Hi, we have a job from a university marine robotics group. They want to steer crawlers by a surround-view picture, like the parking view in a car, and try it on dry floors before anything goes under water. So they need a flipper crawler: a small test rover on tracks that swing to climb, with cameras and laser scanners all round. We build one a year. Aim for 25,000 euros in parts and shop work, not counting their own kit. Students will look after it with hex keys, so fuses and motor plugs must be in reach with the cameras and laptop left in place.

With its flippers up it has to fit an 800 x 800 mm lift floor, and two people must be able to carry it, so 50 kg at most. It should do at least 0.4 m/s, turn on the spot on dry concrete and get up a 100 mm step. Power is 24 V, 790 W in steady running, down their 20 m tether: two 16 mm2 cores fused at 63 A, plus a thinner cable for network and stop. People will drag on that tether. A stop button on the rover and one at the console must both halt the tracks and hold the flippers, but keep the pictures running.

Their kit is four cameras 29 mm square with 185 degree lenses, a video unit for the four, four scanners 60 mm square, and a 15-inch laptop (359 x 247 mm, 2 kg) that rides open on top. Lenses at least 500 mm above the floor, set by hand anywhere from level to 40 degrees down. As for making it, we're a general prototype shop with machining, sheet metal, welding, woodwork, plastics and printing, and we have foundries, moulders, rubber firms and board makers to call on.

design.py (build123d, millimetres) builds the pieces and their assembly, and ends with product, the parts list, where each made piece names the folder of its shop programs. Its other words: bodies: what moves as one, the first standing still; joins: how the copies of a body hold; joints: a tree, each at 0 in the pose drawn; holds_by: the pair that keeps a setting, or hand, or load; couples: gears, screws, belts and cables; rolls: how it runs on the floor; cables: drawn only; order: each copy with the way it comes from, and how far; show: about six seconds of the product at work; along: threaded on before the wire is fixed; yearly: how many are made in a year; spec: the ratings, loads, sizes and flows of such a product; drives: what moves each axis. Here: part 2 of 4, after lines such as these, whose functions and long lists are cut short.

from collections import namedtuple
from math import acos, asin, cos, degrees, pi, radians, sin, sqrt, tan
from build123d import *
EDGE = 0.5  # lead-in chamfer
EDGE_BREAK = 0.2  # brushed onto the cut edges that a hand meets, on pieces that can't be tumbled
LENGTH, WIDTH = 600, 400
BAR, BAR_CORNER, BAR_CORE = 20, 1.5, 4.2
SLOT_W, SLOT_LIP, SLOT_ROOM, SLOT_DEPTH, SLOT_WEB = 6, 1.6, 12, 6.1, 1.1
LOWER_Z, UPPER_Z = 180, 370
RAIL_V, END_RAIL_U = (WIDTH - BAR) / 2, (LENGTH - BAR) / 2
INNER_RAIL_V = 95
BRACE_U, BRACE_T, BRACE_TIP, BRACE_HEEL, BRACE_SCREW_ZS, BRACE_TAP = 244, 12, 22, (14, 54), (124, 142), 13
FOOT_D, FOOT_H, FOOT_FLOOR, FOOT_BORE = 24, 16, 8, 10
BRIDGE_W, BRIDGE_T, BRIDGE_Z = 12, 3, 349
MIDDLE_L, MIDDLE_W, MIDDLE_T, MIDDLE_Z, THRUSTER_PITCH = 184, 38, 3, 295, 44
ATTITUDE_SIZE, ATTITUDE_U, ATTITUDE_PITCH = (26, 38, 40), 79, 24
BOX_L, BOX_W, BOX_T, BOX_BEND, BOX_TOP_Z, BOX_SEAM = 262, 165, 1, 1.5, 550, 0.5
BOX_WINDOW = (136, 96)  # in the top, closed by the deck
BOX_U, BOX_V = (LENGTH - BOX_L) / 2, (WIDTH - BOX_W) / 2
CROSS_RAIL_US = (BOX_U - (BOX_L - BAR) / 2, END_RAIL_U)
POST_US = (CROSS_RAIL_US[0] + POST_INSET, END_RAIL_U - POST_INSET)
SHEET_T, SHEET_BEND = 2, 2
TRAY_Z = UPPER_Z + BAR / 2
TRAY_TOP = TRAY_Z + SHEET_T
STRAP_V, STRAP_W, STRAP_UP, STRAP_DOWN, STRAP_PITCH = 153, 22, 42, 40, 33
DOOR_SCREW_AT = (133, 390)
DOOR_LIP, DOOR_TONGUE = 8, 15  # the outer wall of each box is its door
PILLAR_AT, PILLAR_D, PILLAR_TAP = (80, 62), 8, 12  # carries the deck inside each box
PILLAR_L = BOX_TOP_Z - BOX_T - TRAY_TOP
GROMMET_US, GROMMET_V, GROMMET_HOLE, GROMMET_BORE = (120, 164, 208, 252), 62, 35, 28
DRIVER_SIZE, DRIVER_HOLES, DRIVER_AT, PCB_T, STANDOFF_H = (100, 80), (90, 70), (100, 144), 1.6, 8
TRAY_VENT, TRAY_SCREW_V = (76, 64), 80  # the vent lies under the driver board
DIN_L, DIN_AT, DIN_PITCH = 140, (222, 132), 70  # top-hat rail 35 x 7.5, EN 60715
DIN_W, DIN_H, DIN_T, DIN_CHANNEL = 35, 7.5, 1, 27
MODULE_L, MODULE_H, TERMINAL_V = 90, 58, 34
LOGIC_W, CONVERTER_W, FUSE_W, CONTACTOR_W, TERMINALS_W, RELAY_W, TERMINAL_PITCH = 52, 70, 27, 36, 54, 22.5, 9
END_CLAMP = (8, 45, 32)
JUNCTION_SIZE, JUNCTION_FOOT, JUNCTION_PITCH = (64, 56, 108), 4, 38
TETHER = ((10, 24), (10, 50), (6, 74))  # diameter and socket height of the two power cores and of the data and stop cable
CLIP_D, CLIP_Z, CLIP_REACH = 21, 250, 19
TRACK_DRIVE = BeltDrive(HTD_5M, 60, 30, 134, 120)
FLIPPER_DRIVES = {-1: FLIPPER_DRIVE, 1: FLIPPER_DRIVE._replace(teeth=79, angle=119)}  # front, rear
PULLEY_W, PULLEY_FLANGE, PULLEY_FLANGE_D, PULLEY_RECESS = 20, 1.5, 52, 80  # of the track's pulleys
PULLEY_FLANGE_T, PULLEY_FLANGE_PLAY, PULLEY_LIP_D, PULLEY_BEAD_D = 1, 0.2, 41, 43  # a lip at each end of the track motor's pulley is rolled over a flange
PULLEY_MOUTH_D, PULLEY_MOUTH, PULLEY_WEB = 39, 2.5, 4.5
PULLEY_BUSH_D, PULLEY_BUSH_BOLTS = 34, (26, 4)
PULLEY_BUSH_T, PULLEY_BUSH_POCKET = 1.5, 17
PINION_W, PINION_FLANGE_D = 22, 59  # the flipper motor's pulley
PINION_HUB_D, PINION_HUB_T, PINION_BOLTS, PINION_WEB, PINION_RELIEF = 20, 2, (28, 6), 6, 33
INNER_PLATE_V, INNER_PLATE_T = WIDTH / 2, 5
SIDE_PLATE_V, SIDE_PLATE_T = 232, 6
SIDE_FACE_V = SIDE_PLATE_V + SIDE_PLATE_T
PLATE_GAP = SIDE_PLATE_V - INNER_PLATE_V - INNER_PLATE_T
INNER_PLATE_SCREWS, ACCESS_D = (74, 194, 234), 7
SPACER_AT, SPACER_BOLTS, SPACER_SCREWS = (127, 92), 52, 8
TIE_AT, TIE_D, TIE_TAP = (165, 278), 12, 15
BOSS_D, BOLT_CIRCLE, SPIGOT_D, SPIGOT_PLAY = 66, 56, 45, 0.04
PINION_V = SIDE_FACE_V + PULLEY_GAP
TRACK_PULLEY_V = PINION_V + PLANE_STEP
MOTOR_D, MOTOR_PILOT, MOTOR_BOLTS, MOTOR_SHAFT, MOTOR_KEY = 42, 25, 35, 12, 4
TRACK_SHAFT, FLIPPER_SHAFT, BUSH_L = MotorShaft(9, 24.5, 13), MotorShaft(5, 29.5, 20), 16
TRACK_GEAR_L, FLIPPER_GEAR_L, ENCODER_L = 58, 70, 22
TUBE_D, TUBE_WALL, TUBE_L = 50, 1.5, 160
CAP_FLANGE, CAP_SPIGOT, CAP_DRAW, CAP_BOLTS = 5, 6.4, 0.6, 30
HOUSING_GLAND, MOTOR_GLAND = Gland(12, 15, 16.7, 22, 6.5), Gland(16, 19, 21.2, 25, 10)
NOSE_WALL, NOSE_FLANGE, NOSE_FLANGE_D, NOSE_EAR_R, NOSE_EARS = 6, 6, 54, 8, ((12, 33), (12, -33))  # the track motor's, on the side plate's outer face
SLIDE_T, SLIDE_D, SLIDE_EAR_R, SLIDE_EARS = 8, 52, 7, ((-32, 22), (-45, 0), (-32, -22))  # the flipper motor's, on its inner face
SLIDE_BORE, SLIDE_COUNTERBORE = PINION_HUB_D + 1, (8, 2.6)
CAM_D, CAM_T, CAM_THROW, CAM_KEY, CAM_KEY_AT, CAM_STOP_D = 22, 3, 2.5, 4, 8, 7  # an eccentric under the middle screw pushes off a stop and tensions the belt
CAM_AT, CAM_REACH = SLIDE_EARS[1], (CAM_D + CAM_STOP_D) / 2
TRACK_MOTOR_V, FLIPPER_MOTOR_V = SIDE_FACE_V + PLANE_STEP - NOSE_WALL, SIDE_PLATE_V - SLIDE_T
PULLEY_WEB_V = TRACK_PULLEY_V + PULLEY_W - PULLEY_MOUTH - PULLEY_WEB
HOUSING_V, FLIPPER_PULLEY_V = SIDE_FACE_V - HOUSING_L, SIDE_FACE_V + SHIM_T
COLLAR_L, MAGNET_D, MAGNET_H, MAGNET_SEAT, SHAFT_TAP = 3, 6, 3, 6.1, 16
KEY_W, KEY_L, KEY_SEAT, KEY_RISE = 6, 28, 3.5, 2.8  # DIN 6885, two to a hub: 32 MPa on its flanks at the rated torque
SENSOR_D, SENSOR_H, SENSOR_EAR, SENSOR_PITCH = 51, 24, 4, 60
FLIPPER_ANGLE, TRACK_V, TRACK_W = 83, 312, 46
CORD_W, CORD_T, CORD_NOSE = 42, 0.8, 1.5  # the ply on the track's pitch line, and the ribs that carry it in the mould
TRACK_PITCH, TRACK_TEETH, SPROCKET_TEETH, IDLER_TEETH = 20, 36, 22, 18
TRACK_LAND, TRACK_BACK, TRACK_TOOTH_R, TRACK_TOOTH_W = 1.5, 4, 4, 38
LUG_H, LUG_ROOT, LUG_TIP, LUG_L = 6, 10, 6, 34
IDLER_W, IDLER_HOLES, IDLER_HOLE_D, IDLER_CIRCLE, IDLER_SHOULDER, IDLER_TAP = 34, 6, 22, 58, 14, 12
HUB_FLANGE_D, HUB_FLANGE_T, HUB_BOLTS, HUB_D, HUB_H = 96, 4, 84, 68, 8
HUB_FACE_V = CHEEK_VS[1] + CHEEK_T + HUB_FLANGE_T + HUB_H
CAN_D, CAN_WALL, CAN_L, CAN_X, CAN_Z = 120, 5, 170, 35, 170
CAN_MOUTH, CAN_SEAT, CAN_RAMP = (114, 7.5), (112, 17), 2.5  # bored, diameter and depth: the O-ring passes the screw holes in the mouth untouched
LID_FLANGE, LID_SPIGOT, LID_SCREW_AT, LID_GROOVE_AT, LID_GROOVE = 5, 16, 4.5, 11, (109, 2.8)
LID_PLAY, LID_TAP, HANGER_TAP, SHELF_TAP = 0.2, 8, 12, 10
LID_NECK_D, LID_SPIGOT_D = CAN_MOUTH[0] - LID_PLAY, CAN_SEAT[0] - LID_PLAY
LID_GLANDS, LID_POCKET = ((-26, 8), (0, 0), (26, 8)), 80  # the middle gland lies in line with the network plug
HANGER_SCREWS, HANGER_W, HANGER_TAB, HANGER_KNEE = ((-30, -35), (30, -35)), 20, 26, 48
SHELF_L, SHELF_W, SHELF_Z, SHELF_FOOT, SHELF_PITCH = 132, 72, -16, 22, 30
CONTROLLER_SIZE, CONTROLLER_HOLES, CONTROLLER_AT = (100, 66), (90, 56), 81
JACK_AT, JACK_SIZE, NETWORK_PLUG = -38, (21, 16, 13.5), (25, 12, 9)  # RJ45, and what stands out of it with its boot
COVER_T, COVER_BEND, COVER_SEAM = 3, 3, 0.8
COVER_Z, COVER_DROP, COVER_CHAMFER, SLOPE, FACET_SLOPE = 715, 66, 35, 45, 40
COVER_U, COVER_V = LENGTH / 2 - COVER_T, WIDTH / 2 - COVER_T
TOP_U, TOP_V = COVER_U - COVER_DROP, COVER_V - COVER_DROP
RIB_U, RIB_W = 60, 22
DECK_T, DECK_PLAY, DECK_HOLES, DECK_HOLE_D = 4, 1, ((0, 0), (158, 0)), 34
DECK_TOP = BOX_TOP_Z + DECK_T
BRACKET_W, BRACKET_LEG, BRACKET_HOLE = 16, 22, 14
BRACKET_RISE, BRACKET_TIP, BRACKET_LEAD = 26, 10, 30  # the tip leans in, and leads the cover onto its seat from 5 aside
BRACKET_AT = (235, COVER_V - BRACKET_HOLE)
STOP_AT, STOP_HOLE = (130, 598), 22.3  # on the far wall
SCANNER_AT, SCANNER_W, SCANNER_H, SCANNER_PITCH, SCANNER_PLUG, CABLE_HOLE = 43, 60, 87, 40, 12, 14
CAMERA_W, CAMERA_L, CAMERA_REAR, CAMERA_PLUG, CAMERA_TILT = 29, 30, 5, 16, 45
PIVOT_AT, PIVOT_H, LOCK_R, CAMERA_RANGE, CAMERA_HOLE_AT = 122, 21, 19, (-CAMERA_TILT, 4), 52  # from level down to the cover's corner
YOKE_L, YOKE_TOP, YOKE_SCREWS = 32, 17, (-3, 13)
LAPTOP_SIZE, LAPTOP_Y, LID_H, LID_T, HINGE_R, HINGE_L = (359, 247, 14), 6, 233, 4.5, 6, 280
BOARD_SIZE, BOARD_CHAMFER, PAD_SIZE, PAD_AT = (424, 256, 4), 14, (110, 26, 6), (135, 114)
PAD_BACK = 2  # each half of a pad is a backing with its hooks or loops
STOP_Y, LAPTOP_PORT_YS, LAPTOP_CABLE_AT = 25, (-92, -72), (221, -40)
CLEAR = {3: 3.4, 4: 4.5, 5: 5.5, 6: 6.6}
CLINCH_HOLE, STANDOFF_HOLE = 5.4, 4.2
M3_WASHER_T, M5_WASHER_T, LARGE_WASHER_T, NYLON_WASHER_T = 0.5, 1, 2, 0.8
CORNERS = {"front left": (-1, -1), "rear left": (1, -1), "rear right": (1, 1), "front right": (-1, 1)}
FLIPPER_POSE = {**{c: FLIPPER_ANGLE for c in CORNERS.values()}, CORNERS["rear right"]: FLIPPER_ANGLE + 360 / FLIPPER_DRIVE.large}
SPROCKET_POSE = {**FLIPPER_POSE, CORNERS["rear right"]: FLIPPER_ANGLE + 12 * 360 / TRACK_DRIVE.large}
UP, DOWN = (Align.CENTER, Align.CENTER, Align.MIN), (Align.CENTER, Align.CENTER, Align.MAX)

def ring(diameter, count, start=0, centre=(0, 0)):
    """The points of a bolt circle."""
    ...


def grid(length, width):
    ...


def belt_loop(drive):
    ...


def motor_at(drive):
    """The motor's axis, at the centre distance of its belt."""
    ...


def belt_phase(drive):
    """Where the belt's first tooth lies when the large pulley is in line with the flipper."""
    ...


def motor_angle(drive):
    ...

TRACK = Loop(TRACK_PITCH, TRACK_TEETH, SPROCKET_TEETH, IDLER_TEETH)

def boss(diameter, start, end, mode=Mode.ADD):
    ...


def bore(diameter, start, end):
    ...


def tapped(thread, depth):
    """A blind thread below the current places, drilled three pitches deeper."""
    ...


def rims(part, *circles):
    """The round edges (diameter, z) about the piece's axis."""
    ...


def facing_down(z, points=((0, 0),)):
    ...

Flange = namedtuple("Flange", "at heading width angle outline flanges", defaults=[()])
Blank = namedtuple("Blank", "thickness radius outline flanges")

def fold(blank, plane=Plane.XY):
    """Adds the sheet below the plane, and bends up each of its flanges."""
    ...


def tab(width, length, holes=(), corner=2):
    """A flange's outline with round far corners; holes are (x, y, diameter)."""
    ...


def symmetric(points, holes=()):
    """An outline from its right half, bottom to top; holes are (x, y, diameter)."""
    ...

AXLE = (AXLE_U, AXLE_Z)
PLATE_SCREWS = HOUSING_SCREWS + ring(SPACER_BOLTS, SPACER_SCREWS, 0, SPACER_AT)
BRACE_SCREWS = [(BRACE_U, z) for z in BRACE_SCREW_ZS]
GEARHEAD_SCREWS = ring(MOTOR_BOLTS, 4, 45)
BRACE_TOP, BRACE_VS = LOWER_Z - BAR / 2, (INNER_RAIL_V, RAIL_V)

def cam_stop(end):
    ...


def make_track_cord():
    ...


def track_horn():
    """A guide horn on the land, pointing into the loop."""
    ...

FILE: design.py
def make_track():
    """Endless rubber track, moulded over its cord: staggered lugs outside, and inside drive teeth with a row of horns that keep it on."""
    cord, horn = make_track_cord(), track_horn()
    places = [TRACK.place(k * TRACK_PITCH) for k in range(TRACK_TEETH)]
    back, land, root = TRACK.outline(TRACK_BACK), TRACK.outline(-TRACK_LAND), TRACK_BACK - 1
    with BuildPart() as part:
        with BuildSketch():
            add(back)
            add(land, mode=Mode.SUBTRACT)
        extrude(amount=TRACK_W / 2, both=True)
        with BuildSketch():
            with Locations(*[at * Pos(-TRACK_LAND, 0) for at in places]):
                Circle(TRACK_TOOTH_R)
        extrude(amount=TRACK_TOOTH_W / 2, both=True)
        with Locations(*places):
            add(horn)
        for first, way in ((0, 1), (1, -1)):
            with BuildSketch(Plane.XY.offset(way * TRACK_W / 2)):
                with Locations(*places[first::2]):
                    Polygon((root, -LUG_ROOT / 2), (TRACK_BACK + LUG_H, -LUG_TIP / 2), (TRACK_BACK + LUG_H, LUG_TIP / 2), (root, LUG_ROOT / 2), align=None)
            extrude(amount=-way * LUG_L)
        with BuildSketch():
            with Locations(*[TRACK.place((k + 0.5) * TRACK_PITCH) * Pos(-CORD_T / 4, 0) for k in range(TRACK_TEETH)]):
                Rectangle(2 * TRACK_LAND, CORD_NOSE, align=(Align.MAX, Align.CENTER))
        extrude(amount=TRACK_W / 2, both=True, mode=Mode.SUBTRACT)
        add(cord, mode=Mode.SUBTRACT)
    return part.part


# ---------------------------------------------------------------- controller housing

LID_T_ALL = LID_FLANGE + LID_SPIGOT
LID_SCREW_ANGLES = (90, 210, 330)
SHELF_SCREWS = [(way * SHELF_PITCH / 2, SHELF_Z - SHEET_BEND - SHELF_FOOT / 2) for way in (-1, 1)]


def radial(angle, radius, z):
    return Rot(0, 0, angle) * Location((radius, 0, z), (0, 90, 0))


def make_housing_tube():
    (mouth, mouth_l), (seat, seat_l) = CAN_MOUTH, CAN_SEAT
    with BuildPart() as part:
        boss(CAN_D, -CAN_L / 2, CAN_L / 2)
        bore(CAN_D - 2 * CAN_WALL, -CAN_L / 2, CAN_L / 2)
        with Locations(Location((0, 0, -CAN_L / 2)), Location((0, 0, CAN_L / 2), (180, 0, 0))):
            bore(mouth, 0, mouth_l)
            bore(seat, 0, seat_l)
            with Locations((0, 0, mouth_l)):
                Cone(mouth / 2, seat / 2, CAN_RAMP, align=UP, mode=Mode.SUBTRACT)
        chamfer(rims(part, *[(mouth, way * CAN_L / 2) for way in (-1, 1)]), EDGE)
        with Locations(*[radial(a, CAN_D / 2, way * (CAN_L / 2 - LID_SCREW_AT)) for a in LID_SCREW_ANGLES for way in (-1, 1)]):
            Cylinder(CLEAR[3] / 2, 2 * CAN_WALL, align=DOWN, mode=Mode.SUBTRACT)
    return part.part


def make_housing_lid(wired):
    spigot, groove = LID_SPIGOT_D, -LID_FLANGE - LID_GROOVE_AT
    with BuildPart() as part:
        boss(CAN_D, -LID_FLANGE, 0)
        boss(LID_NECK_D, -LID_FLANGE - CAN_MOUTH[1], -LID_FLANGE)
        boss(spigot, groove, -LID_FLANGE)
        boss(LID_GROOVE[0], groove - LID_GROOVE[1], groove)  # O-ring 109 x 2
        boss(spigot, -LID_T_ALL, groove - LID_GROOVE[1])
        chamfer(rims(part, (CAN_D, 0), (spigot, -LID_T_ALL)), 2 * EDGE)
        chamfer(rims(part, (LID_NECK_D, -LID_FLANGE - CAN_MOUTH[1])), EDGE)
        with Locations(*HANGER_SCREWS):
            tapped(5, HANGER_TAP)
        with Locations(*[radial(a, LID_NECK_D / 2, -LID_FLANGE - LID_SCREW_AT) for a in LID_SCREW_ANGLES]):
            tapped(3, LID_TAP)
        if wired:
            with Locations(*LID_GLANDS):
                Hole(HOUSING_GLAND.thread / 2)  # M12 x 1.5
            with facing_down(-LID_T_ALL, SHELF_SCREWS):
                tapped(4, SHELF_TAP)
        else:
            bore(LID_POCKET, -LID_T_ALL, -LID_FLANGE)
    return part.part


def make_front_housing_lid():
    return make_housing_lid(False)


def make_rear_housing_lid():
    return make_housing_lid(True)


def housing_hanger_blank():
    half, rail, low = INNER_RAIL_V - BAR / 2 - SHEET_T - SHEET_BEND, LOWER_Z - CAN_Z, HANGER_SCREWS[0][1]
    top, bottom, edge = low + HANGER_W / 2, low - HANGER_W / 2, half - 8
    web = symmetric([(HANGER_KNEE + 8, bottom), (half, rail - BAR / 2 - 12), (half, rail + BAR / 2), (edge - 8, rail + BAR / 2), (edge - 8, rail - BAR / 2), (HANGER_KNEE - 4, top)],
                    [(x, y, CLEAR[5]) for x, y in HANGER_SCREWS])
    ear = tab(BAR, HANGER_TAB, [(0, HANGER_TAB - BAR / 2, CLEAR[5])])
    return Blank(SHEET_T, SHEET_BEND, web, [Flange((way * half, rail), 90 - way * 90, BAR, 90, ear) for way in (-1, 1)])


def controller_shelf_blank():
    shelf = tab(SHELF_W, SHELF_L, [(y, CONTROLLER_AT + x, STANDOFF_HOLE) for x, y in grid(*CONTROLLER_HOLES)])
    foot = tab(SHELF_W, SHELF_FOOT, [(x, SHELF_FOOT / 2, CLEAR[4]) for x, _ in SHELF_SCREWS])
    return Blank(SHEET_T, SHEET_BEND, shelf, [Flange((0, 0), -90, SHELF_W, 90, foot)])


def make_folded(blank):
    with BuildPart() as part:
        fold(blank)
    return part.part


def make_housing_hanger():
    return make_folded(housing_hanger_blank())


def make_controller_shelf():
    return make_folded(controller_shelf_blank())


# ---------------------------------------------------------------- trays and boxes

STANDOFFS = [(DRIVER_AT[0] + x, DRIVER_AT[1] + y) for x, y in grid(*DRIVER_HOLES)]
DIN_SCREWS = ring(DIN_PITCH, 2, 0, DIN_AT)


def make_tray():
    with BuildPart() as part:
        with BuildSketch():
            with Locations((BOX_U, BOX_V)):
                RectangleRounded(BOX_L, BOX_W, 1)
            with Locations(DRIVER_AT):
                RectangleRounded(*TRAY_VENT, 6, mode=Mode.SUBTRACT)
            for places, d in (([(u, TRAY_SCREW_V) for u in CROSS_RAIL_US], CLEAR[5]), ([(u, GROMMET_V) for u in GROMMET_US], GROMMET_HOLE),
                              (STANDOFFS, STANDOFF_HOLE), (DIN_SCREWS, CLINCH_HOLE), ([PILLAR_AT], CLEAR[4])):
                with Locations(*places):
                    Circle(d / 2, mode=Mode.SUBTRACT)
        extrude(amount=SHEET_T / 2, both=True)
    return part.part


def box_blank(hand):
    """Drawn on its back, with hand * y outward. The inner long wall covers the edges of the short ones; the outer side is open for the door."""
    back = BOX_T + BOX_BEND
    top_l, top_w, wall_h = BOX_L - 2 * back, BOX_W - back, BOX_TOP_Z - TRAY_TOP - back
    middle = hand * back / 2
    with BuildSketch() as top:
        with Locations((0, middle)):
            Rectangle(top_l, top_w)
        RectangleRounded(*BOX_WINDOW, 10, mode=Mode.SUBTRACT)
        for (u, v), d in ((BRACKET_AT, CLINCH_HOLE), (PILLAR_AT, CLEAR[4])):
            with Locations((u - BOX_U, hand * (v - BOX_V))):
                Circle(d / 2, mode=Mode.SUBTRACT)

    def short_wall(way, holes):
        """holes are (v, z, diameter)."""
        out, inner = -way * hand, (top_w + back) / 2 - BOX_T - BOX_SEAM + back / 2
        with BuildSketch() as wall:
            Polygon(*[(out * x, y) for x, y in ((-top_w / 2, 0), (top_w / 2, 0), (top_w / 2, wall_h), (-inner, wall_h), (-inner, 2 * back))][::out], align=None)
            for v, z, d in holes:
                with Locations((out * (v - BOX_V - back / 2), BOX_TOP_Z - back - z)):
                    Circle(d / 2, mode=Mode.SUBTRACT)
        return wall.sketch

    door, strap = (*DOOR_SCREW_AT, CLEAR[4]), (STRAP_V, UPPER_Z + STRAP_PITCH, CLINCH_HOLE)
    ends = [Flange((way * top_l / 2, middle), 90 - way * 90, top_w, 90, short_wall(way, holes)) for way, holes in ((-1, [door]), (1, [door, strap]))]
    long_wall = symmetric([(top_l / 2, 0), (BOX_L / 2, 2 * back), (BOX_L / 2, wall_h)])
    return Blank(BOX_T, BOX_BEND, top.sketch, ends + [Flange((0, middle - hand * top_w / 2), -hand * 90, top_l, 90, long_wall)])


def box_door_blank():
    """Drawn on its face, y up from the tray. Its lips slide in under the box's top and between its short walls; a tongue at each end takes a screw."""
    back = BOX_T + BOX_BEND
    length, height, reach = BOX_L - 2 * BOX_T - 2 * back, BOX_TOP_Z - BOX_T - TRAY_TOP - back, WIDTH / 2 - back - DOOR_SCREW_AT[0]
    lip = height - back
    with BuildSketch() as end:
        with Locations((lip / 2, 0)):
            Rectangle(lip, DOOR_LIP, align=(Align.MAX, Align.MIN))
            Rectangle(DOOR_TONGUE, reach + DOOR_TONGUE / 2, align=(Align.MAX, Align.MIN))
        fillet(end.vertices().group_by(Axis.Y)[-1], DOOR_TONGUE / 4)
        with Locations((lip / 2 - DOOR_SCREW_AT[1] + TRAY_TOP, reach)):
            Circle(CLINCH_HOLE / 2, mode=Mode.SUBTRACT)
    ends = [Flange((way * length / 2, lip / 2), 90 - way * 90, lip, 90, outline) for way, outline in ((1, end.sketch), (-1, mirror(end.sketch, Plane.YZ)))]
    return Blank(BOX_T, BOX_BEND, tab(length, height, corner=0), ends + [Flange((0, height), 90, length - 2 * back, 90, tab(length - 2 * back, DOOR_LIP))])


def make_box_door():
    return make_folded(box_door_blank())


def make_box(hand):
    with BuildPart() as part:
        fold(box_blank(hand))
        cut_faces = part.faces().filter_by(lambda face: min(edge.length for edge in face.edges()) < BOX_T + 1e-3)
        chamfer(cut_faces.edges().filter_by(lambda edge: edge.length > BOX_WINDOW[0]), EDGE_BREAK)
    return part.part


def make_box_a():
    return make_box(-1)


def make_box_b():
    return make_box(1)


def make_deck_pillar():
    with BuildPart() as part:
        boss(PILLAR_D, 0, PILLAR_L)
        with Locations((0, 0, PILLAR_L)):
            tapped(4, PILLAR_TAP)
        with facing_down(0):
            tapped(4, PILLAR_TAP)
    return part.part


def make_box_strap():
    with BuildPart() as part:
        with BuildSketch():
            with Locations(((STRAP_UP - STRAP_DOWN) / 2, 0)):
                RectangleRounded(STRAP_UP + STRAP_DOWN, STRAP_W, 6)
            Circle(CLEAR[5] / 2, mode=Mode.SUBTRACT)
            with Locations((STRAP_PITCH, 0)):
                Circle(CLEAR[4] / 2, mode=Mode.SUBTRACT)
        extrude(amount=SHEET_T)
    return part.part


def make_driver_board():
    with BuildPart() as part:
        with BuildSketch():
            Rectangle(*DRIVER_SIZE)
            with GridLocations(*DRIVER_HOLES, 2, 2):
                Circle(3.2 / 2, mode=Mode.SUBTRACT)
        extrude(amount=PCB_T)
    return part.part


# ---------------------------------------------------------------- deck and cover

def make_deck():
    with BuildPart() as part:
        with BuildSketch():
            RectangleRounded(2 * (COVER_U - DECK_PLAY), 2 * (COVER_V - DECK_PLAY), 2)
            with Locations(*DECK_HOLES):
                Circle(DECK_HOLE_D / 2, mode=Mode.SUBTRACT)
            with Locations(*[at for u, v in (BRACKET_AT, PILLAR_AT) for at in grid(2 * u, 2 * v)]):
                Circle(CLEAR[4] / 2, mode=Mode.SUBTRACT)
        extrude(amount=DECK_T)
    return part.part


STOP_SCREW_U = LAPTOP_SIZE[0] / 2 + EDGE + BRACKET_HOLE


def cover_blank():
    """One sheet, drawn on its back: the top, four slopes with their walls, and four corner facets."""
    # the seams are filled with acrylic cement after bending, and drawn open
    back, facet_back = COVER_BEND * tan(radians(SLOPE / 2)), COVER_BEND * tan(radians(FACET_SLOPE / 2))
    reach = (2 * COVER_DROP + COVER_CHAMFER) / sqrt(2)  # from a facet's top edge out to the corner
    crease = COVER_DROP / tan(radians(FACET_SLOPE))  # and out to where the walls begin
    cut, lean = (reach - crease) * sqrt(2), cos(radians(FACET_SLOPE))
    slope_l, wall_h = COVER_DROP / sin(radians(SLOPE)) - 2 * back, COVER_Z - COVER_DROP - BOX_TOP_Z - back
    a, b, c = TOP_U - back, TOP_V - back, COVER_CHAMFER - 2 * back + facet_back * sqrt(2)
    top = symmetric([(a - c, -b), (a, c - b), (a, b - c), (a - c, b)],
                    [(way * STOP_SCREW_U, -STOP_Y, CLEAR[4]) for way in (-1, 1)] + [(LAPTOP_CABLE_AT[0], -LAPTOP_CABLE_AT[1], CABLE_HOLE)])
    scanner = [(0, SCANNER_AT - back, CABLE_HOLE)] + [(x, SCANNER_AT - back + y, CLEAR[3]) for x, y in grid(SCANNER_PITCH, SCANNER_PITCH)]
    brackets = [(way * BRACKET_AT[0], wall_h - DECK_T - BRACKET_HOLE, CLEAR[5]) for way in (-1, 1)]  # wide, for the acrylic to grow
    stop = [(-STOP_AT[0], wall_h + BOX_TOP_Z - STOP_AT[1], STOP_HOLE)]
    flanges = []
    for heading, at, half, holes in ((0, (a, 0), COVER_V, []), (90, (0, b), COVER_U, brackets), (180, (-a, 0), COVER_V, []), (270, (0, -b), COVER_U, brackets + stop)):
        upper, lower = half - COVER_DROP - COVER_CHAMFER - COVER_SEAM, half - cut - COVER_SEAM
        wall = symmetric([(lower, 0), (half - COVER_SEAM / 4, reach * tan(radians(FACET_SLOPE)) - COVER_DROP), (half - COVER_SEAM / 4, wall_h)], holes)
        slope = symmetric([(upper, 0), (lower, slope_l)], scanner)
        flanges.append(Flange(at, heading, 2 * upper, SLOPE, slope, [Flange((0, slope_l), 90, 2 * lower, 90 - SLOPE, wall)]))
    root = COVER_CHAMFER / sqrt(2) - COVER_SEAM
    facet = symmetric([(root, 0), (reach - crease - COVER_SEAM / 2, crease / lean - facet_back), (1, reach / lean - facet_back - 2)],
                      [(0, CAMERA_HOLE_AT - facet_back, CABLE_HOLE)] + [(0, PIVOT_AT + x - facet_back, CLEAR[3]) for x in YOKE_SCREWS])
    flanges += [Flange((sx * (a - c / 2), sy * (b - c / 2)), sy * (90 - 45 * sx), 2 * root, FACET_SLOPE, facet) for sx, sy in CORNERS.values()]
    return Blank(COVER_T, COVER_BEND, top, flanges)


def make_cover():
    return make_folded(cover_blank())


def make_cover_rib():
    high, shoulder = COVER_Z - DECK_TOP, RIB_W * tan(radians(SLOPE / 2))
    outer = [(COVER_V, 0), (COVER_V, high - COVER_DROP), (TOP_V, high)]
    inner = [(TOP_V - shoulder, high - RIB_W), (COVER_V - RIB_W, high - COVER_DROP - shoulder), (COVER_V - RIB_W, 0)]
    with BuildPart() as part:
        with BuildSketch() as arch:
            Polygon(*inner, *outer, *[(-x, y) for x, y in (inner + outer)[::-1]], align=None)
            fillet([corner for corner in arch.vertices() if corner.Y > 1], 2 * COVER_BEND)
        extrude(amount=COVER_T / 2, both=True)
    return part.part


def angle_blank(upright, upright_holes=(), tip=()):
    back = SHEET_T + SHEET_BEND
    foot = tab(BRACKET_W, BRACKET_LEG - back, [(0, BRACKET_HOLE - back, CLEAR[4])])
    leg = tab(BRACKET_W, upright - back, [(0, z - back, d) for z, d in upright_holes], corner=0 if tip else 2)
    tips = [Flange((0, upright - back), 90, BRACKET_W, tip[1], tab(BRACKET_W, tip[0]))] if tip else []
    return Blank(SHEET_T, SHEET_BEND, foot, [Flange((0, 0), -90, BRACKET_W, 90, leg, tips)])


def cover_bracket_blank():
    return angle_blank(BRACKET_RISE, [(BRACKET_HOLE, CLINCH_HOLE)], (BRACKET_TIP, BRACKET_LEAD))


def laptop_stop_blank():
    return angle_blank(PAD_SIZE[2] + LAPTOP_SIZE[2] + 8)


def make_cover_bracket():
    return make_folded(cover_bracket_blank())


def make_laptop_stop():
    return make_folded(laptop_stop_blank())


def make_laptop_board():
    with BuildPart() as part:
        with BuildSketch() as outline:
            Rectangle(*BOARD_SIZE[:2])
            chamfer(outline.vertices(), BOARD_CHAMFER)
            with Locations(*ring(2 * STOP_SCREW_U, 2, 0, (0, STOP_Y))):
                Circle(CLEAR[4] / 2, mode=Mode.SUBTRACT)
        extrude(amount=BOARD_SIZE[2])
    return part.part


def make_scanner_plate():
    with BuildPart() as part:
        with BuildSketch():
            RectangleRounded(SCANNER_W, SCANNER_W, 4)
            Circle(CABLE_HOLE / 2, mode=Mode.SUBTRACT)
            with GridLocations(SCANNER_PITCH, SCANNER_PITCH, 2, 2):
                Circle(CLEAR[3] / 2, mode=Mode.SUBTRACT)
        extrude(amount=SHEET_T)
    return part.part


def camera_yoke_blank():
    """The pivot lies over the origin, and the camera looks along +x."""
    half, pivot = CAMERA_W / 2 - SHEET_BEND, PIVOT_H - SHEET_T - SHEET_BEND
    middle, low = YOKE_L / 2 - 7, FACET_SLOPE - CAMERA_TILT - CAMERA_RANGE[1]
    with BuildSketch() as base:
        with Locations((middle, 0)):
            Rectangle(YOKE_L, 2 * half)
        with Locations(*[(x, 0) for x in YOKE_SCREWS]):
            Circle(CLEAR[3] / 2, mode=Mode.SUBTRACT)
    with BuildSketch() as cheek:
        Rectangle(YOKE_L, pivot + YOKE_TOP, align=(Align.CENTER, Align.MIN))
        fillet(cheek.vertices().group_by(Axis.Y)[-1], 4)
        with Locations((-middle, pivot)):
            Circle(3.2 / 2, mode=Mode.SUBTRACT)
            SlotArc(Edge.make_circle(LOCK_R, start_angle=low, end_angle=low + CAMERA_RANGE[1] - CAMERA_RANGE[0]), 3.2, mode=Mode.SUBTRACT)
    cheeks = ((1, cheek.sketch), (-1, mirror(cheek.sketch, Plane.YZ)))
    return Blank(SHEET_T, SHEET_BEND, base.sketch, [Flange((middle, way * half), way * 90, YOKE_L, 90, outline) for way, outline in cheeks])


def make_camera_yoke():
    return make_folded(camera_yoke_blank())


# ---------------------------------------------------------------- bought pieces

BUTTON_HEADS = {3: (5.7, 1.65, 2), 4: (7.6, 2.2, 2.5), 5: (9.5, 2.75, 3), 6: (10.5, 3.3, 4)}  # ISO 7380: diameter, height, key
CAP_HEADS = {4: (CAM_STOP_D, 3), 5: (8.5, 4)}  # ISO 4762: diameter, key
LOCK_NUTS = {3: (5.5, 2.4, 4), 4: (7, 3.2, 5)}  # ISO 10511: across flats, height of the hexagon and in all


def make_button_screw(d, length):
    head, high, key = BUTTON_HEADS[d]
    with BuildPart() as part:
        with BuildSketch(Plane.XZ):
            with BuildLine():
                Polyline((key * 0.62, high), (0, high), (0, -length), (0.38 * d, -length), (d / 2, 0.12 * d - length), (d / 2, 0), (head / 2, 0), (head / 2, 0.15 * high))
                RadiusArc((head / 2, 0.15 * high), (key * 0.62, high), -0.62 * head)
            make_face()
        revolve(axis=Axis.Z)
        with BuildSketch(Plane.XY.offset(high)):
            RegularPolygon(key / 2, 6, major_radius=False)
        extrude(amount=-0.6 * high, mode=Mode.SUBTRACT)
    return part.part


def make_cap_screw(length, d=5):
    head, key = CAP_HEADS[d]
    with BuildPart() as part:
        boss(d, -length, 0)
        boss(head, 0, d)
        chamfer(rims(part, (d, -length), (head, d)), 0.1 * d)
        with BuildSketch(Plane.XY.offset(d)):
            RegularPolygon(key / 2, 6, major_radius=False)
        extrude(amount=-0.55 * d, mode=Mode.SUBTRACT)
    return part.part


def make_ring(outside, inside, start, end):
    with BuildPart() as part:
        boss(outside, start, end)
        bore(inside, start, end)
    return part.part


def make_nut(d):
    flats, hexagon, high = LOCK_NUTS[d]
    with BuildPart() as part:
        with BuildSketch():
            RegularPolygon(flats / 2, 6, major_radius=False)
        extrude(amount=hexagon)
        boss(flats - 0.4, hexagon, high)
        Hole(d / 2)
    return part.part


def make_clinch_nut():
    with BuildPart() as part:
        boss(7.9, 0, 2)
        boss(CLINCH_HOLE, -0.9, 0)
        Hole(4 / 2)
    return part.part


def make_slot_nut():
    """Hammer nut for slot 6, turned and tight; the groove runs along x."""
    with BuildPart() as part:
        with BuildSketch(Plane.YZ):
            Polygon((-5, 0), (-5, -2.1), (-4, -3.1), (4, -3.1), (5, -2.1), (5, 0), align=None)
        extrude(amount=2.9, both=True)
        for width, height, mode in ((10, -3.1, Mode.INTERSECT), (5.8, 1.3, Mode.ADD)):
            with BuildSketch() as plan:
                Rectangle(5.8, width)
                fillet([corner for corner in plan.vertices() if corner.X * corner.Y > 0], 2.6)
            extrude(amount=height, mode=mode)
        Hole(5 / 2)
    return part.part


def make_magnet():
    with BuildPart() as part:
        boss(MAGNET_D, 0, MAGNET_H)
    return part.part


def make_key():
    with BuildPart() as part:
        with BuildSketch():
            SlotOverall(KEY_L, KEY_W)
        extrude(amount=KEY_W)
    return part.part


def make_inner_ring(bearing):
    return make_ring(bearing.ring, bearing.bore, 0, bearing.width)


def make_outer_ring(bearing):
    """With its balls and seals."""
    race = (bearing.outside + bearing.ring) / 2 + 1
    with BuildPart() as part:
        boss(bearing.outside, 0, bearing.width)
        bore(bearing.ring + 0.08, 0, bearing.width)
        bore(race, 0, 0.3)
        bore(race, bearing.width - 0.3, bearing.width)
    return part.part


def make_o_ring():
    with BuildPart() as part:
        Torus(LID_GROOVE[0] / 2 + 1, 1)
    return part.part

def make_gland(gland):
    with BuildPart() as part:
        with BuildSketch():
            RegularPolygon(gland.flats / 2, 6, major_radius=False)
        extrude(amount=3.5)
        boss(gland.thread, -8, 5.5)
        boss(gland.dome, 5.5, gland.height)
        fillet(rims(part, (gland.dome, gland.height)), 3)
        Hole(gland.bore / 2)
    return part.part


def make_grommet():
    with BuildPart() as part:
        boss(GROMMET_HOLE + 6, 0, 2)
        boss(GROMMET_HOLE + 6, -SHEET_T - 2, -SHEET_T)
        fillet(part.edges(), 0.8)
        boss(GROMMET_HOLE, -SHEET_T, 0)
        Hole(GROMMET_BORE / 2)
    return part.part


def make_gearhead(length):
    with BuildPart() as part:
        boss(MOTOR_D, -length, 0)
        chamfer(part.edges(), 0.4)
        for z in (-10, 4 - length):  # joints of front cover, ring gear and motor flange
            bore(MOTOR_D, z, z + 0.5)
            boss(MOTOR_D - 0.8, z, z + 0.5)
        with PolarLocations(MOTOR_BOLTS / 2, 4, 45):
            Cylinder(4 / 2, 9, align=DOWN, mode=Mode.SUBTRACT)
        boss(MOTOR_PILOT, 0, 2.5)
        bore(MOTOR_SHAFT + 3.1, -12, 2.5)
    return part.part


def make_motor(length):
    """Motor, brake and encoder behind a gearhead; the lead leaves in the middle of the rear face."""
    with BuildPart() as part:
        boss(MOTOR_D - 2, ENCODER_L - length, 0)
        boss(MOTOR_D - 4, -length, ENCODER_L - length)
        chamfer(rims(part, (MOTOR_D - 2, ENCODER_L - length), (MOTOR_D - 4, -length)), 0.6)
        with facing_down(-length, ring(CAP_BOLTS, 2)):
            Cylinder(3 / 2, 7, align=DOWN, mode=Mode.SUBTRACT)
    return part.part


def make_motor_shaft(shaft):
    with BuildPart() as part:
        boss(MOTOR_SHAFT + 3, -12, shaft.shoulder)
        boss(MOTOR_SHAFT, shaft.shoulder, shaft.length)
        chamfer(rims(part, (MOTOR_SHAFT, shaft.length)), EDGE)
        with BuildSketch(Plane.YZ):
            with Locations((0, (shaft.shoulder + shaft.length) / 2)):
                SlotOverall(shaft.key, MOTOR_KEY, rotation=90)
        extrude(amount=MOTOR_SHAFT / 2 + 1.5)
        bore(5, shaft.length - 12, shaft.length)
    return part.part


def make_belt(drive):
    loop, belt = belt_loop(drive), drive.belt
    tooth = [(-y, x) for x, y in belt.tooth[::-1]] + [(-y, -x) for x, y in belt.tooth]
    inside = [(loop.place(belt_phase(drive) + k * belt.pitch - along) * Pos(out - belt.land + 0.05, 0)).position for k in range(drive.teeth) for out, along in tooth]
    with BuildPart() as part:
        extrude(Face(loop.outline(belt.back).outer_wire(), [Wire.make_polygon(inside)]), amount=belt.width / 2, both=True)
    return part.part


def make_angle_sensor():
    """A cup over the housing's spigot, with the chip behind its floor."""
    with BuildPart() as part:
        with BuildSketch():
            SlotCenterToCenter(SENSOR_PITCH, 9)
        extrude(amount=SENSOR_EAR)
        boss(SENSOR_D, 0, SENSOR_H)
        bore(SPIGOT_D + 0.1, 0, INNER_PLATE_V - HOUSING_V + COLLAR_L + 1.5)
        chamfer(rims(part, (SENSOR_D, SENSOR_H)), 2)
        with PolarLocations(SENSOR_PITCH / 2, 2):
            Hole(CLEAR[3] / 2)
    return part.part


def make_case(size, sockets=(), corner=3):
    with BuildPart() as part:
        with BuildSketch():
            RectangleRounded(*size[:2], corner)
        extrude(amount=size[2])
        chamfer(part.edges().group_by(Axis.Z)[-1], 1)
        for x, y in sockets:
            with Locations((x, y, size[2])):
                Box(10, 9, 4, align=UP)
    return part.part


def make_attitude_sensor():
    with BuildPart() as part:
        add(make_case(ATTITUDE_SIZE))
        with facing_down(0, ring(ATTITUDE_PITCH, 2, 90)):
            Cylinder(3 / 2, 7, align=DOWN, mode=Mode.SUBTRACT)
    return part.part


def make_controller():
    with BuildPart() as part:
        with BuildSketch():
            RectangleRounded(*CONTROLLER_SIZE, 3)
            with GridLocations(*CONTROLLER_HOLES, 2, 2):
                Circle(3.2 / 2, mode=Mode.SUBTRACT)
        extrude(amount=PCB_T)
        for at, size in (((0, 0), (24, 24, 8)), ((28, 8), (12, 14, 1.5)), ((JACK_AT, 0), JACK_SIZE), ((-30, 20), (12, 8, 9)), ((-30, -20), (12, 8, 9)), ((8, 27), (50, 5, 8.5))):
            with Locations((*at, PCB_T)):
                Box(*size, align=UP)
        with Locations((JACK_AT - JACK_SIZE[0] / 2, 0, PCB_T + JACK_SIZE[2] / 2)):
            Box(*NETWORK_PLUG, align=(Align.MAX, Align.CENTER, Align.CENTER))
    return part.part


def din_section(play=0.0):
    inside = DIN_CHANNEL / 2 - DIN_T
    return [(DIN_CHANNEL / 2 + play, -DIN_H), (DIN_CHANNEL / 2 + play, -DIN_T - play), (DIN_W / 2 + play, -DIN_T - play), (DIN_W / 2 + play, 0), (inside, 0), (inside, DIN_T - DIN_H)]


def make_din_rail():
    section = symmetric(din_section())
    with BuildPart() as part:
        extrude(Plane.YZ * section, amount=DIN_L / 2, both=True)
        with GridLocations(DIN_PITCH, 0, 2, 1):
            Hole(CLEAR[4] / 2)
    return part.part


def make_module(width):
    """A unit that clips onto the top-hat rail, with a row of screw terminals on each shoulder."""
    side = symmetric([(MODULE_L / 2, -5), (MODULE_L / 2, MODULE_H - 14), (22, MODULE_H - 14), (22, MODULE_H)])
    seat = symmetric(din_section(0.1)[:4])
    with BuildPart() as part:
        extrude(Plane.YZ * side, amount=width / 2, both=True)
        extrude(Plane.YZ * seat, amount=width / 2, both=True, mode=Mode.SUBTRACT)
        with Locations((0, 0, MODULE_H - 14)):
            with GridLocations(TERMINAL_PITCH, 2 * TERMINAL_V, int(width / TERMINAL_PITCH), 2):
                Box(8, 10, 3, align=UP)
    return part.part


def make_end_clamp():
    """Its screw wedges it on the top-hat rail."""
    width, length, height = END_CLAMP
    side = symmetric([(length / 2, -5), (length / 2, height / 2), (length / 4, height)])
    seat = symmetric(din_section(0.1)[:4])
    with BuildPart() as part:
        extrude(Plane.YZ * side, amount=width / 2, both=True)
        extrude(Plane.YZ * seat, amount=width / 2, both=True, mode=Mode.SUBTRACT)
        bore(width - 2, height / 2, height)
    return part.part


def make_junction_box():
    """The origin lies in the middle of its foot; the tether's three plugs point to +x."""
    front = -BAR / 2 - 2
    with BuildPart() as part:
        with Locations((front - JUNCTION_SIZE[0] / 2, 0, 0)):
            add(make_case(JUNCTION_SIZE))
        with Locations((-4, 0, 0)):
            Box(BAR + 8, JUNCTION_SIZE[1], JUNCTION_FOOT, align=UP)
        with GridLocations(0, JUNCTION_PITCH, 1, 2):
            Hole(CLEAR[5] / 2)
        for d, z in TETHER:
            with Locations(Location((front, 0, z), (0, 90, 0))):
                Cylinder(d / 2 + 4, BAR + 2, align=UP)
    return part.part


def make_tether_clip():
    centre = CLIP_D / 2 + 2
    with BuildPart() as part:
        with BuildSketch(Plane.XZ):
            with Locations((-CLIP_REACH, centre)):
                Circle(centre)
            with Locations((-CLIP_REACH, 0)):
                Rectangle(CLIP_REACH + 6, 2, align=Align.MIN)
            with Locations((-CLIP_REACH, centre)):
                Circle(CLIP_D / 2, mode=Mode.SUBTRACT)
        extrude(amount=6, both=True)
        Hole(5.3 / 2)
    return part.part


def make_camera_body():
    """The origin lies on the pivot; the lens is at +x."""
    with BuildPart() as part:
        with BuildSketch(Plane.YZ.offset(-CAMERA_REAR)):
            RectangleRounded(CAMERA_W, CAMERA_W, 2)
        extrude(amount=CAMERA_L)
        with Locations(*[Location((x, way * CAMERA_W / 2, 0), (-way * 90, 0, 0)) for x in (0, LOCK_R) for way in (-1, 1)]):
            Cylinder(3 / 2, 5.5, align=DOWN, mode=Mode.SUBTRACT)
    return part.part


def make_camera_plug():
    with BuildPart() as part:
        with BuildSketch(Plane.YZ.offset(-CAMERA_REAR)):
            RectangleRounded(22, 10, 2)
        extrude(amount=-CAMERA_PLUG)
    return part.part


def make_lens():
    with BuildPart() as part:
        for d, start, end in ((27, 0, 6), (30, 6, 13), (28, 13, 16), (30, 16, 31), (50, 36, 46)):
            boss(d, start, end)
        with Locations((0, 0, 31)):
            Cone(15, 23, 5, align=UP)
        chamfer(rims(part, (50, 46)), 1.5)
        with Locations(*[radial(180, 14, z) for z in (9.5, 21)]):  # thumb screws that lock the iris and focus rings
            Cylinder(2, 6, align=UP)
    return part.part


def make_lens_glass():
    with BuildPart() as part:
        with Locations((0, 0, 46 - 24)):
            Sphere(31)
        split(bisect_by=Plane.XY.offset(46))
    return part.part


def make_scanner_base():
    with BuildPart() as part:
        with BuildSketch():
            RectangleRounded(SCANNER_W, SCANNER_W, 5)
        extrude(amount=42)
        chamfer(part.edges().group_by(Axis.Z)[-1], 3)
        boss(12, -SCANNER_PLUG, 0)  # plug
        with facing_down(0, grid(SCANNER_PITCH, SCANNER_PITCH)):
            Cylinder(3 / 2, 7, align=DOWN, mode=Mode.SUBTRACT)
    return part.part


def make_scanner_window():
    with BuildPart() as part:
        with Locations((0, 0, 42)):
            Cone(23, 26, 26, align=UP)
    return part.part


def make_scanner_cap():
    with BuildPart() as part:
        boss(55, 68, SCANNER_H)
        fillet(rims(part, (55, SCANNER_H)), 3)
    return part.part


def make_stop_body():
    with BuildPart() as part:
        boss(29.5, 0, 11)
        boss(22, -47, 0)
        Box(14, 16, 47, align=DOWN)
    return part.part


def make_stop_head():
    with BuildPart() as part:
        boss(20, 11, 20)
        boss(40, 20, 39)
        fillet(rims(part, (40, 39)), 8)
    return part.part


def make_laptop_base():
    """The origin lies on the hinge, at the back of the keyboard."""
    width, depth, high = LAPTOP_SIZE
    with BuildPart() as part:
        with BuildSketch(Plane.XY.offset(HINGE_R - high)):
            with Locations((0, depth / 2 - HINGE_R)):
                RectangleRounded(width, depth, 11)
        extrude(amount=high)
        with BuildSketch(Plane.YZ):
            with Locations((-HINGE_R, HINGE_R)):
                Rectangle(2 * HINGE_R, 2 * HINGE_R)
            Circle(HINGE_R, mode=Mode.SUBTRACT)
        extrude(amount=width, both=True, mode=Mode.SUBTRACT)
        Box(HINGE_L + 0.2, 2 * HINGE_R + 2, 2 * high, mode=Mode.SUBTRACT)
        with BuildSketch(Plane.XY.offset(HINGE_R)):
            with Locations((0, 78)):
                RectangleRounded(279, 113, 3)  # keyboard well
            with Locations((0, 188)):
                RectangleRounded(105, 76, 3)  # trackpad
        extrude(amount=-1.2, mode=Mode.SUBTRACT)
    return part.part


def make_laptop_keys():
    with BuildPart() as part:
        with Locations((0, 78, HINGE_R - 1.2)):
            Box(272, 108, 0.2, align=UP)
            with GridLocations(19.5, 18.5, 14, 6):
                Box(16, 15, 1.1, align=UP)
    return part.part


def make_laptop_lid():
    with BuildPart() as part:
        with BuildSketch(Plane.XZ.offset(HINGE_R + 0.5)) as outline:
            Rectangle(LAPTOP_SIZE[0], LID_H, align=(Align.CENTER, Align.MIN))
            fillet(outline.vertices().group_by(Axis.Y)[-1], 11)
        extrude(amount=LID_T)
        chamfer(part.faces().sort_by(Axis.Y)[0].edges(), 1.5)
        with BuildSketch(Plane.XZ.offset(HINGE_R + 0.5)):
            with Locations((0, LID_H / 2 + 4)):
                Rectangle(LAPTOP_SIZE[0] - 14, LID_H - 20)
        extrude(amount=1, mode=Mode.SUBTRACT)
    return part.part


def make_laptop_screen():
    with BuildPart() as part:
        with BuildSketch(Plane.XZ.offset(HINGE_R + 0.5)):
            with Locations((0, LID_H / 2 + 4)):
                Rectangle(LAPTOP_SIZE[0] - 16.4, LID_H - 22.4)
        extrude(amount=1)
    return part.part


def make_laptop_hinge():
    with BuildPart() as part:
        with BuildSketch(Plane.YZ):
            Circle(HINGE_R - 0.2)
            with Locations((-HINGE_R - 0.5, 0)):
                Rectangle(HINGE_R, HINGE_R - 1, align=Align.MIN)
        extrude(amount=HINGE_L / 2, both=True)
    return part.part


def make_laptop_pad():
    """One half of a hook-and-loop pad, its backing on z = 0."""
    length, width, high = PAD_SIZE
    with BuildPart() as part:
        Box(length, width, PAD_BACK, align=UP)
        Box(length - 2 * PAD_BACK, width - 2 * PAD_BACK, high / 2, align=UP)
    return part.part


# ---------------------------------------------------------------- places

def spot(origin, z, x=None):
    return Plane(origin, x_dir=x, z_dir=z).location


def side(c, at, v, angle=0, way=1):
    """A place at (u, z) on a corner's side; its z points outward, or inward with way = -1."""
    return spot((c[0] * at[0], c[1] * v, at[1]), (0, way * c[1], 0), (c[0] * cos(radians(angle)), 0, sin(radians(angle))))


def flat(c, v):
    """A place whose x and y are the corner's u and z."""
    return spot((0, c[1] * v, 0), (0, -c[0], 0), (c[0], 0, 0))


def level(c, at, z, way=1):
    """A place at (u, v) of a corner; its z points up, or down with way = -1."""
    return spot((c[0] * at[0], c[1] * at[1], z), (0, 0, way), (c[0], 0, 0))


def axle(c, v, way=1):
    return side(c, AXLE, v, FLIPPER_POSE[c], way)


def on_flipper(c, points, v, way=1):
    return [axle(c, v, way) * Pos(x, y) for x, y in points]


def tip(c, v, way=1):
    return on_flipper(c, [(TRACK.span, 0)], v, way)


def wheel(c, v, way=1):
    return side(c, AXLE, v, SPROCKET_POSE[c], way)


Cartridge = namedtuple("Cartridge", "drive face tube belt")  # the v of the gearhead's face, of the tube's outer end and of the belt's middle


def cartridge(c, kind):
    if kind == "Track":
        return Cartridge(TRACK_DRIVE, TRACK_MOTOR_V, SIDE_FACE_V, TRACK_PULLEY_V + PULLEY_W / 2)
    return Cartridge(FLIPPER_DRIVES[c[0]], FLIPPER_MOTOR_V, FLIPPER_MOTOR_V, PINION_V + PINION_W / 2)


def motor_axis(c, kind, v, turned=False):
    drive = cartridge(c, kind).drive
    return side(c, motor_at(drive), v, motor_angle(drive) if turned else drive.angle)


def motor_face(c, kind, turned=False):
    return motor_axis(c, kind, cartridge(c, kind).face, turned)


def motor_cap(c, kind):
    return motor_axis(c, kind, cartridge(c, kind).tube - TUBE_L - CAP_FLANGE) * FLIP


def pulley_face(c, kind):
    """Where the washer of a motor's pulley lies."""
    return motor_axis(c, kind, TRACK_PULLEY_V + BUSH_L if kind == "Track" else PINION_V + PINION_W + PINION_HUB_T, True)


def nose_clamps(c):
    """The faces under the washers of both noses' screws."""
    return [motor_axis(c, kind, v) * Pos(x, y) for kind, v, ears in (("Track", SIDE_FACE_V + NOSE_FLANGE, NOSE_EARS), ("Flipper", SIDE_FACE_V, SLIDE_EARS[::2])) for x, y in ears]


def cam(c):
    """Half way through its stroke, against its stop."""
    return motor_axis(c, "Flipper", SIDE_FACE_V) * Location((*CAM_AT, 0), 180 - degrees(acos(CAM_THROW / 2 / CAM_REACH)))


def belt_place(c, kind):
    drive, *_, v = cartridge(c, kind)
    return flat(c, v) * Location((*AXLE, 0), drive.angle)


def slanted(top, out, slope):
    """The cover's outer face that falls from the inner edge at top; x points down it."""
    out, a = Vector(out).normalized(), radians(slope)
    return spot((*top, COVER_Z), out * sin(a) + Vector(0, 0, cos(a)), out * cos(a) - Vector(0, 0, sin(a))) * Pos(0, 0, COVER_T)


def facet(c):
    return slanted((c[0] * (TOP_U - COVER_CHAMFER / 2), c[1] * (TOP_V - COVER_CHAMFER / 2)), c, FACET_SLOPE)


def camera(c):
    return facet(c) * Location((PIVOT_AT, 0, PIVOT_H), (0, CAMERA_TILT - FACET_SLOPE, 0))


def driver(c):
    return Location((c[0] * DRIVER_AT[0], c[1] * DRIVER_AT[1], TRAY_Z + STANDOFF_H), 0 if c[1] > 0 else 180)


def module(c, offset=0):
    return level(c, (DIN_AT[0] + offset, DIN_AT[1]), TRAY_TOP + DIN_H)


def along_rail(c):
    """The middle of each unit on a corner's top-hat rail; they stand side by side."""
    units, at = RAIL_UNITS[c], {}
    for name, width in units.items():
        at[name] = sum(units[before] for before in at) + (width - sum(units.values())) / 2
    return at


def door_screws(c, inset=0):
    """On both short walls of a box, pointing out of it."""
    return [spot((c[0] * (BOX_U + way * (BOX_L / 2 - inset)), c[1] * DOOR_SCREW_AT[0], DOOR_SCREW_AT[1]), (way * c[0], 0, 0)) for way in WAYS]


def in_slot(screws, thickness):
    """The slot nut under each screw, whose x runs along the groove."""
    return [(c, at * Pos(0, 0, -thickness - SLOT_LIP)) for c, at in screws]


def per_corner(places, where=lambda c: True):
    return [(c, at) for c in CORNERS.values() if where(c) for at in places(c)]


def single(*places):
    return [(None, at) for at in places]


def front(c):
    return c[0] < 0


def rear(c):
    return c[0] > 0


X, Y, Z = (1, 0, 0), (0, 1, 0), (0, 0, 1)
FLIP, KINDS, WAYS = Rot(180, 0, 0), ("Track", "Flipper"), (-1, 1)
FRONT_LEFT, REAR_LEFT, REAR_RIGHT, FRONT_RIGHT = CORNERS.values()
CAN_ENDS = {way: spot((CAN_X + way * (CAN_L / 2 + LID_FLANGE), 0, CAN_Z), (way, 0, 0), (0, way, 0)) for way in WAYS}
SHELF = spot((CAN_X + CAN_L / 2 - LID_SPIGOT - SHEET_T - SHEET_BEND, 0, CAN_Z + SHELF_Z), (0, 0, -1), (0, -1, 0))
CONTROLLER = SHELF * Pos(0, CONTROLLER_AT, -STANDOFF_H) * FLIP * Rot(0, 0, -90)
ATTITUDE = spot((ATTITUDE_U, BAR / 2 + MIDDLE_T - RAIL_V, MIDDLE_Z), Y, X)
SCANNERS = [slanted((x * TOP_U, y * TOP_V), (x, y), SLOPE) * Pos(SCANNER_AT, 0) for x, y in ((0, -1), (1, 0), (0, 1), (-1, 0))]
STOP = spot((STOP_AT[0], WIDTH / 2, STOP_AT[1]), Y, X)
CLIP = spot((POST_US[1] + BAR / 2, RAIL_V, CLIP_Z), X, (0, -1, 0))
JUNCTION = Pos(END_RAIL_U, 0, TRAY_Z)
RAIL_UNITS = {FRONT_LEFT: {"Laptop converter": CONVERTER_W}, REAR_LEFT: {"Logic converter": LOGIC_W, "Safety relay": RELAY_W},
              REAR_RIGHT: {"Terminal block": TERMINALS_W, "Contactor": CONTACTOR_W, "Main fuse": FUSE_W}, FRONT_RIGHT: {"Sensor converter": CONVERTER_W, "Sensor fuse block": FUSE_W}}
IDLER_V, FOOT_Z, HUB_FLANGE_V = TRACK_V - IDLER_W / 2, LOWER_Z - BAR / 2, HUB_FACE_V - HUB_H
SUNK, COVER_SCREW_AT = BAR / 2 - SLOT_DEPTH, (BRACKET_AT[0], DECK_TOP + BRACKET_HOLE)

# Every copy's corner and place, by piece
PLACES = {
    "Long rail": single(*[spot((0, way * RAIL_V, LOWER_Z), (0, 0, -1), (-way, 0, 0)) for way in WAYS]),
    "End rail": single(*[spot((way * END_RAIL_U, 0, LOWER_Z), (way, 0, 0), Y) for way in WAYS]),
    "Inner rail": single(*[Pos(0, way * INNER_RAIL_V, LOWER_Z) for way in WAYS]),
    "Post": per_corner(lambda c: [side(c, (u, (LOWER_Z + UPPER_Z) / 2), RAIL_V, 90) for u in POST_US]),
    "Box rail": per_corner(lambda c: [spot((c[0] * BOX_U, c[1] * RAIL_V, UPPER_Z), Z, (c[1], 0, 0))]),
    "Cross rail": single(*[spot((way * u, 0, UPPER_Z), Z, Y) for u in CROSS_RAIL_US for way in WAYS]),
    "Inner rail screw": per_corner(lambda c: [spot((c[0] * (END_RAIL_U + SUNK), c[1] * INNER_RAIL_V, LOWER_Z), (c[0], 0, 0))]),
    "End rail screw": per_corner(lambda c: [side(c, (END_RAIL_U, LOWER_Z), RAIL_V + SUNK)]),
    "Post screw": per_corner(lambda c: [level(c, (POST_US[0], RAIL_V), LOWER_Z - SUNK, -1)]),
    "Box rail screw": per_corner(lambda c: [level(c, (u, RAIL_V), UPPER_Z + SUNK) for u in POST_US]),
    "Cross rail screw": per_corner(lambda c: [side(c, (u, UPPER_Z), RAIL_V + SUNK) for u in CROSS_RAIL_US]),
    "Corner foot": per_corner(lambda c: [level(c, (POST_US[1], RAIL_V), FOOT_Z, -1)]),
    "Foot screw": per_corner(lambda c: [level(c, (POST_US[1], RAIL_V), FOOT_Z - FOOT_FLOOR, -1)]),
    "Bridge strip": single(*[spot((0, way * WIDTH / 2, BRIDGE_Z), (0, way, 0), X) for way in WAYS]),
    "Bridge screw": per_corner(lambda c: [side(c, (POST_US[0], BRIDGE_Z), WIDTH / 2 + BRIDGE_T, 90)]),
    "Middle plate": single(*[spot((0, way * (RAIL_V - BAR / 2), MIDDLE_Z), (0, -way, 0), X) for way in WAYS]),
    "Middle plate screw": per_corner(lambda c: [side(c, (POST_US[0], MIDDLE_Z), RAIL_V - BAR / 2 - MIDDLE_T, 90, -1)]),
    "Attitude sensor": single(ATTITUDE),
    "Attitude sensor screw": single(*[ATTITUDE * Pos(x, y, -MIDDLE_T) * FLIP for x, y in ring(ATTITUDE_PITCH, 2, 90)]),

    "Housing tube": single(spot((CAN_X, 0, CAN_Z), X, Y)),
    "Front housing lid": single(CAN_ENDS[-1]),
    "Rear housing lid": single(CAN_ENDS[1]),
    "Housing O-ring": [((way, 0), at * Pos(0, 0, -LID_FLANGE - LID_GROOVE_AT - LID_GROOVE[1] / 2)) for way, at in CAN_ENDS.items()],
    "Housing screw": single(*[at * radial(a, CAN_D / 2, -LID_FLANGE - LID_SCREW_AT) for at in CAN_ENDS.values() for a in LID_SCREW_ANGLES]),
    "Housing gland": single(*[CAN_ENDS[1] * Pos(x, y) for x, y in LID_GLANDS]),
    "Housing hanger": single(*[at * Pos(0, 0, SHEET_T) for at in CAN_ENDS.values()]),
    "Hanger lid screw": single(*[at * Pos(x, y, SHEET_T) for at in CAN_ENDS.values() for x, y in HANGER_SCREWS]),
    "Hanger screw": per_corner(lambda c: [side(c, (c[0] * CAN_X + CAN_L / 2 + LID_FLANGE + SHEET_T + SHEET_BEND + HANGER_TAB - BAR / 2, LOWER_Z), INNER_RAIL_V - BAR / 2 - SHEET_T, way=-1)]),
    "Controller shelf": single(SHELF),
    "Shelf screw": single(*[CAN_ENDS[1] * Pos(x, y, -LID_T_ALL - SHEET_T) * FLIP for x, y in SHELF_SCREWS]),
    "Controller standoff": single(*[CONTROLLER * Pos(x, y, -STANDOFF_H) for x, y in grid(*CONTROLLER_HOLES)]),
    "Vehicle controller": single(CONTROLLER),
    "Controller screw": single(*[CONTROLLER * Pos(x, y, PCB_T) for x, y in grid(*CONTROLLER_HOLES)]),

    "Plate brace": per_corner(lambda c: [spot((c[0] * BRACE_U, 0, 0), (c[1], 0, 0), (0, c[1], 0))]),
    "Brace rail screw": per_corner(lambda c: [level(c, (BRACE_U, v), LOWER_Z + SUNK) for v in BRACE_VS]),
    "Brace plate screw": per_corner(lambda c: [side(c, at, INNER_PLATE_V + INNER_PLATE_T) for at in BRACE_SCREWS]),
    "Inner plate": per_corner(lambda c: [flat(c, INNER_PLATE_V + INNER_PLATE_T / 2)]),
    "Inner plate screw": per_corner(lambda c: [side(c, (u, LOWER_Z), INNER_PLATE_V + INNER_PLATE_T) for u in INNER_PLATE_SCREWS]),
    "Bearing housing": per_corner(lambda c: [side(c, AXLE, HOUSING_V)]),
    "Plate spacer": per_corner(lambda c: [side(c, SPACER_AT, SIDE_PLATE_V - PLATE_GAP)]),
    "Front side plate": per_corner(lambda c: [flat(c, SIDE_PLATE_V + SIDE_PLATE_T / 2)], front),
    "Rear side plate": per_corner(lambda c: [flat(c, SIDE_PLATE_V + SIDE_PLATE_T / 2)], rear),
    "Side plate screw": per_corner(lambda c: [side(c, at, SIDE_FACE_V) for at in PLATE_SCREWS]),
    "Tie bar": single(*[spot((way * TIE_AT[0], 0, TIE_AT[1]), Y) for way in WAYS]),
    "Tie bar screw": per_corner(lambda c: [side(c, TIE_AT, SIDE_FACE_V)]),
    "Motor nose": per_corner(lambda c: [motor_axis(c, "Track", SIDE_FACE_V)]),
    "Flipper motor nose": per_corner(lambda c: [motor_face(c, "Flipper")]),
    "Nose washer": per_corner(nose_clamps),
    "Nose screw": per_corner(lambda c: [*[at * Pos(0, 0, M5_WASHER_T) for at in nose_clamps(c)], cam(c) * Pos(0, 0, CAM_T)]),
    "Tension cam": per_corner(lambda c: [cam(c)]),
    "Cam stop screw": per_corner(lambda c: [side(c, cam_stop(c[0]), SIDE_FACE_V)]),
    "Track gearhead": per_corner(lambda c: [motor_face(c, "Track")]),
    "Track motor": per_corner(lambda c: [motor_face(c, "Track") * Pos(0, 0, -TRACK_GEAR_L)]),
    "Track motor shaft": per_corner(lambda c: [motor_face(c, "Track", True)]),
    "Flipper gearhead": per_corner(lambda c: [motor_face(c, "Flipper")]),
    "Flipper motor": per_corner(lambda c: [motor_face(c, "Flipper") * Pos(0, 0, -FLIPPER_GEAR_L)]),
    "Flipper motor shaft": per_corner(lambda c: [motor_face(c, "Flipper", True)]),
    "Motor screw": per_corner(lambda c: [motor_face(c, kind) * Pos(x, y, wall) for kind, wall in zip(KINDS, (NOSE_WALL, SLIDE_T - SLIDE_COUNTERBORE[1])) for x, y in GEARHEAD_SCREWS]),
    "Motor tube": per_corner(lambda c: [motor_cap(c, kind) * Pos(0, 0, -CAP_FLANGE - TUBE_L) for kind in KINDS]),
    "Motor cap": per_corner(lambda c: [motor_cap(c, kind) for kind in KINDS]),
    "Motor cap screw": per_corner(lambda c: [motor_cap(c, kind) * Pos(x, y) for kind in KINDS for x, y in ring(CAP_BOLTS, 2)]),
    "Motor gland": per_corner(lambda c: [motor_cap(c, kind) for kind in KINDS]),
    **{name: per_corner(lambda c: [motor_axis(c, "Track", TRACK_PULLEY_V, True)]) for name in ("Motor pulley", "Pulley bush")},
    "Pulley flange": per_corner(lambda c: [motor_axis(c, "Track", TRACK_PULLEY_V + z, True) for z in (PULLEY_FLANGE - PULLEY_FLANGE_T, PULLEY_W - PULLEY_FLANGE)]),
    "Bush screw, thread lock": per_corner(lambda c: [motor_axis(c, "Track", PULLEY_WEB_V + PULLEY_WEB + PULLEY_BUSH_T, True) * Pos(x, y) for x, y in ring(*PULLEY_BUSH_BOLTS, 45)]),
    "Flipper motor pulley": per_corner(lambda c: [motor_axis(c, "Flipper", PINION_V, True)]),
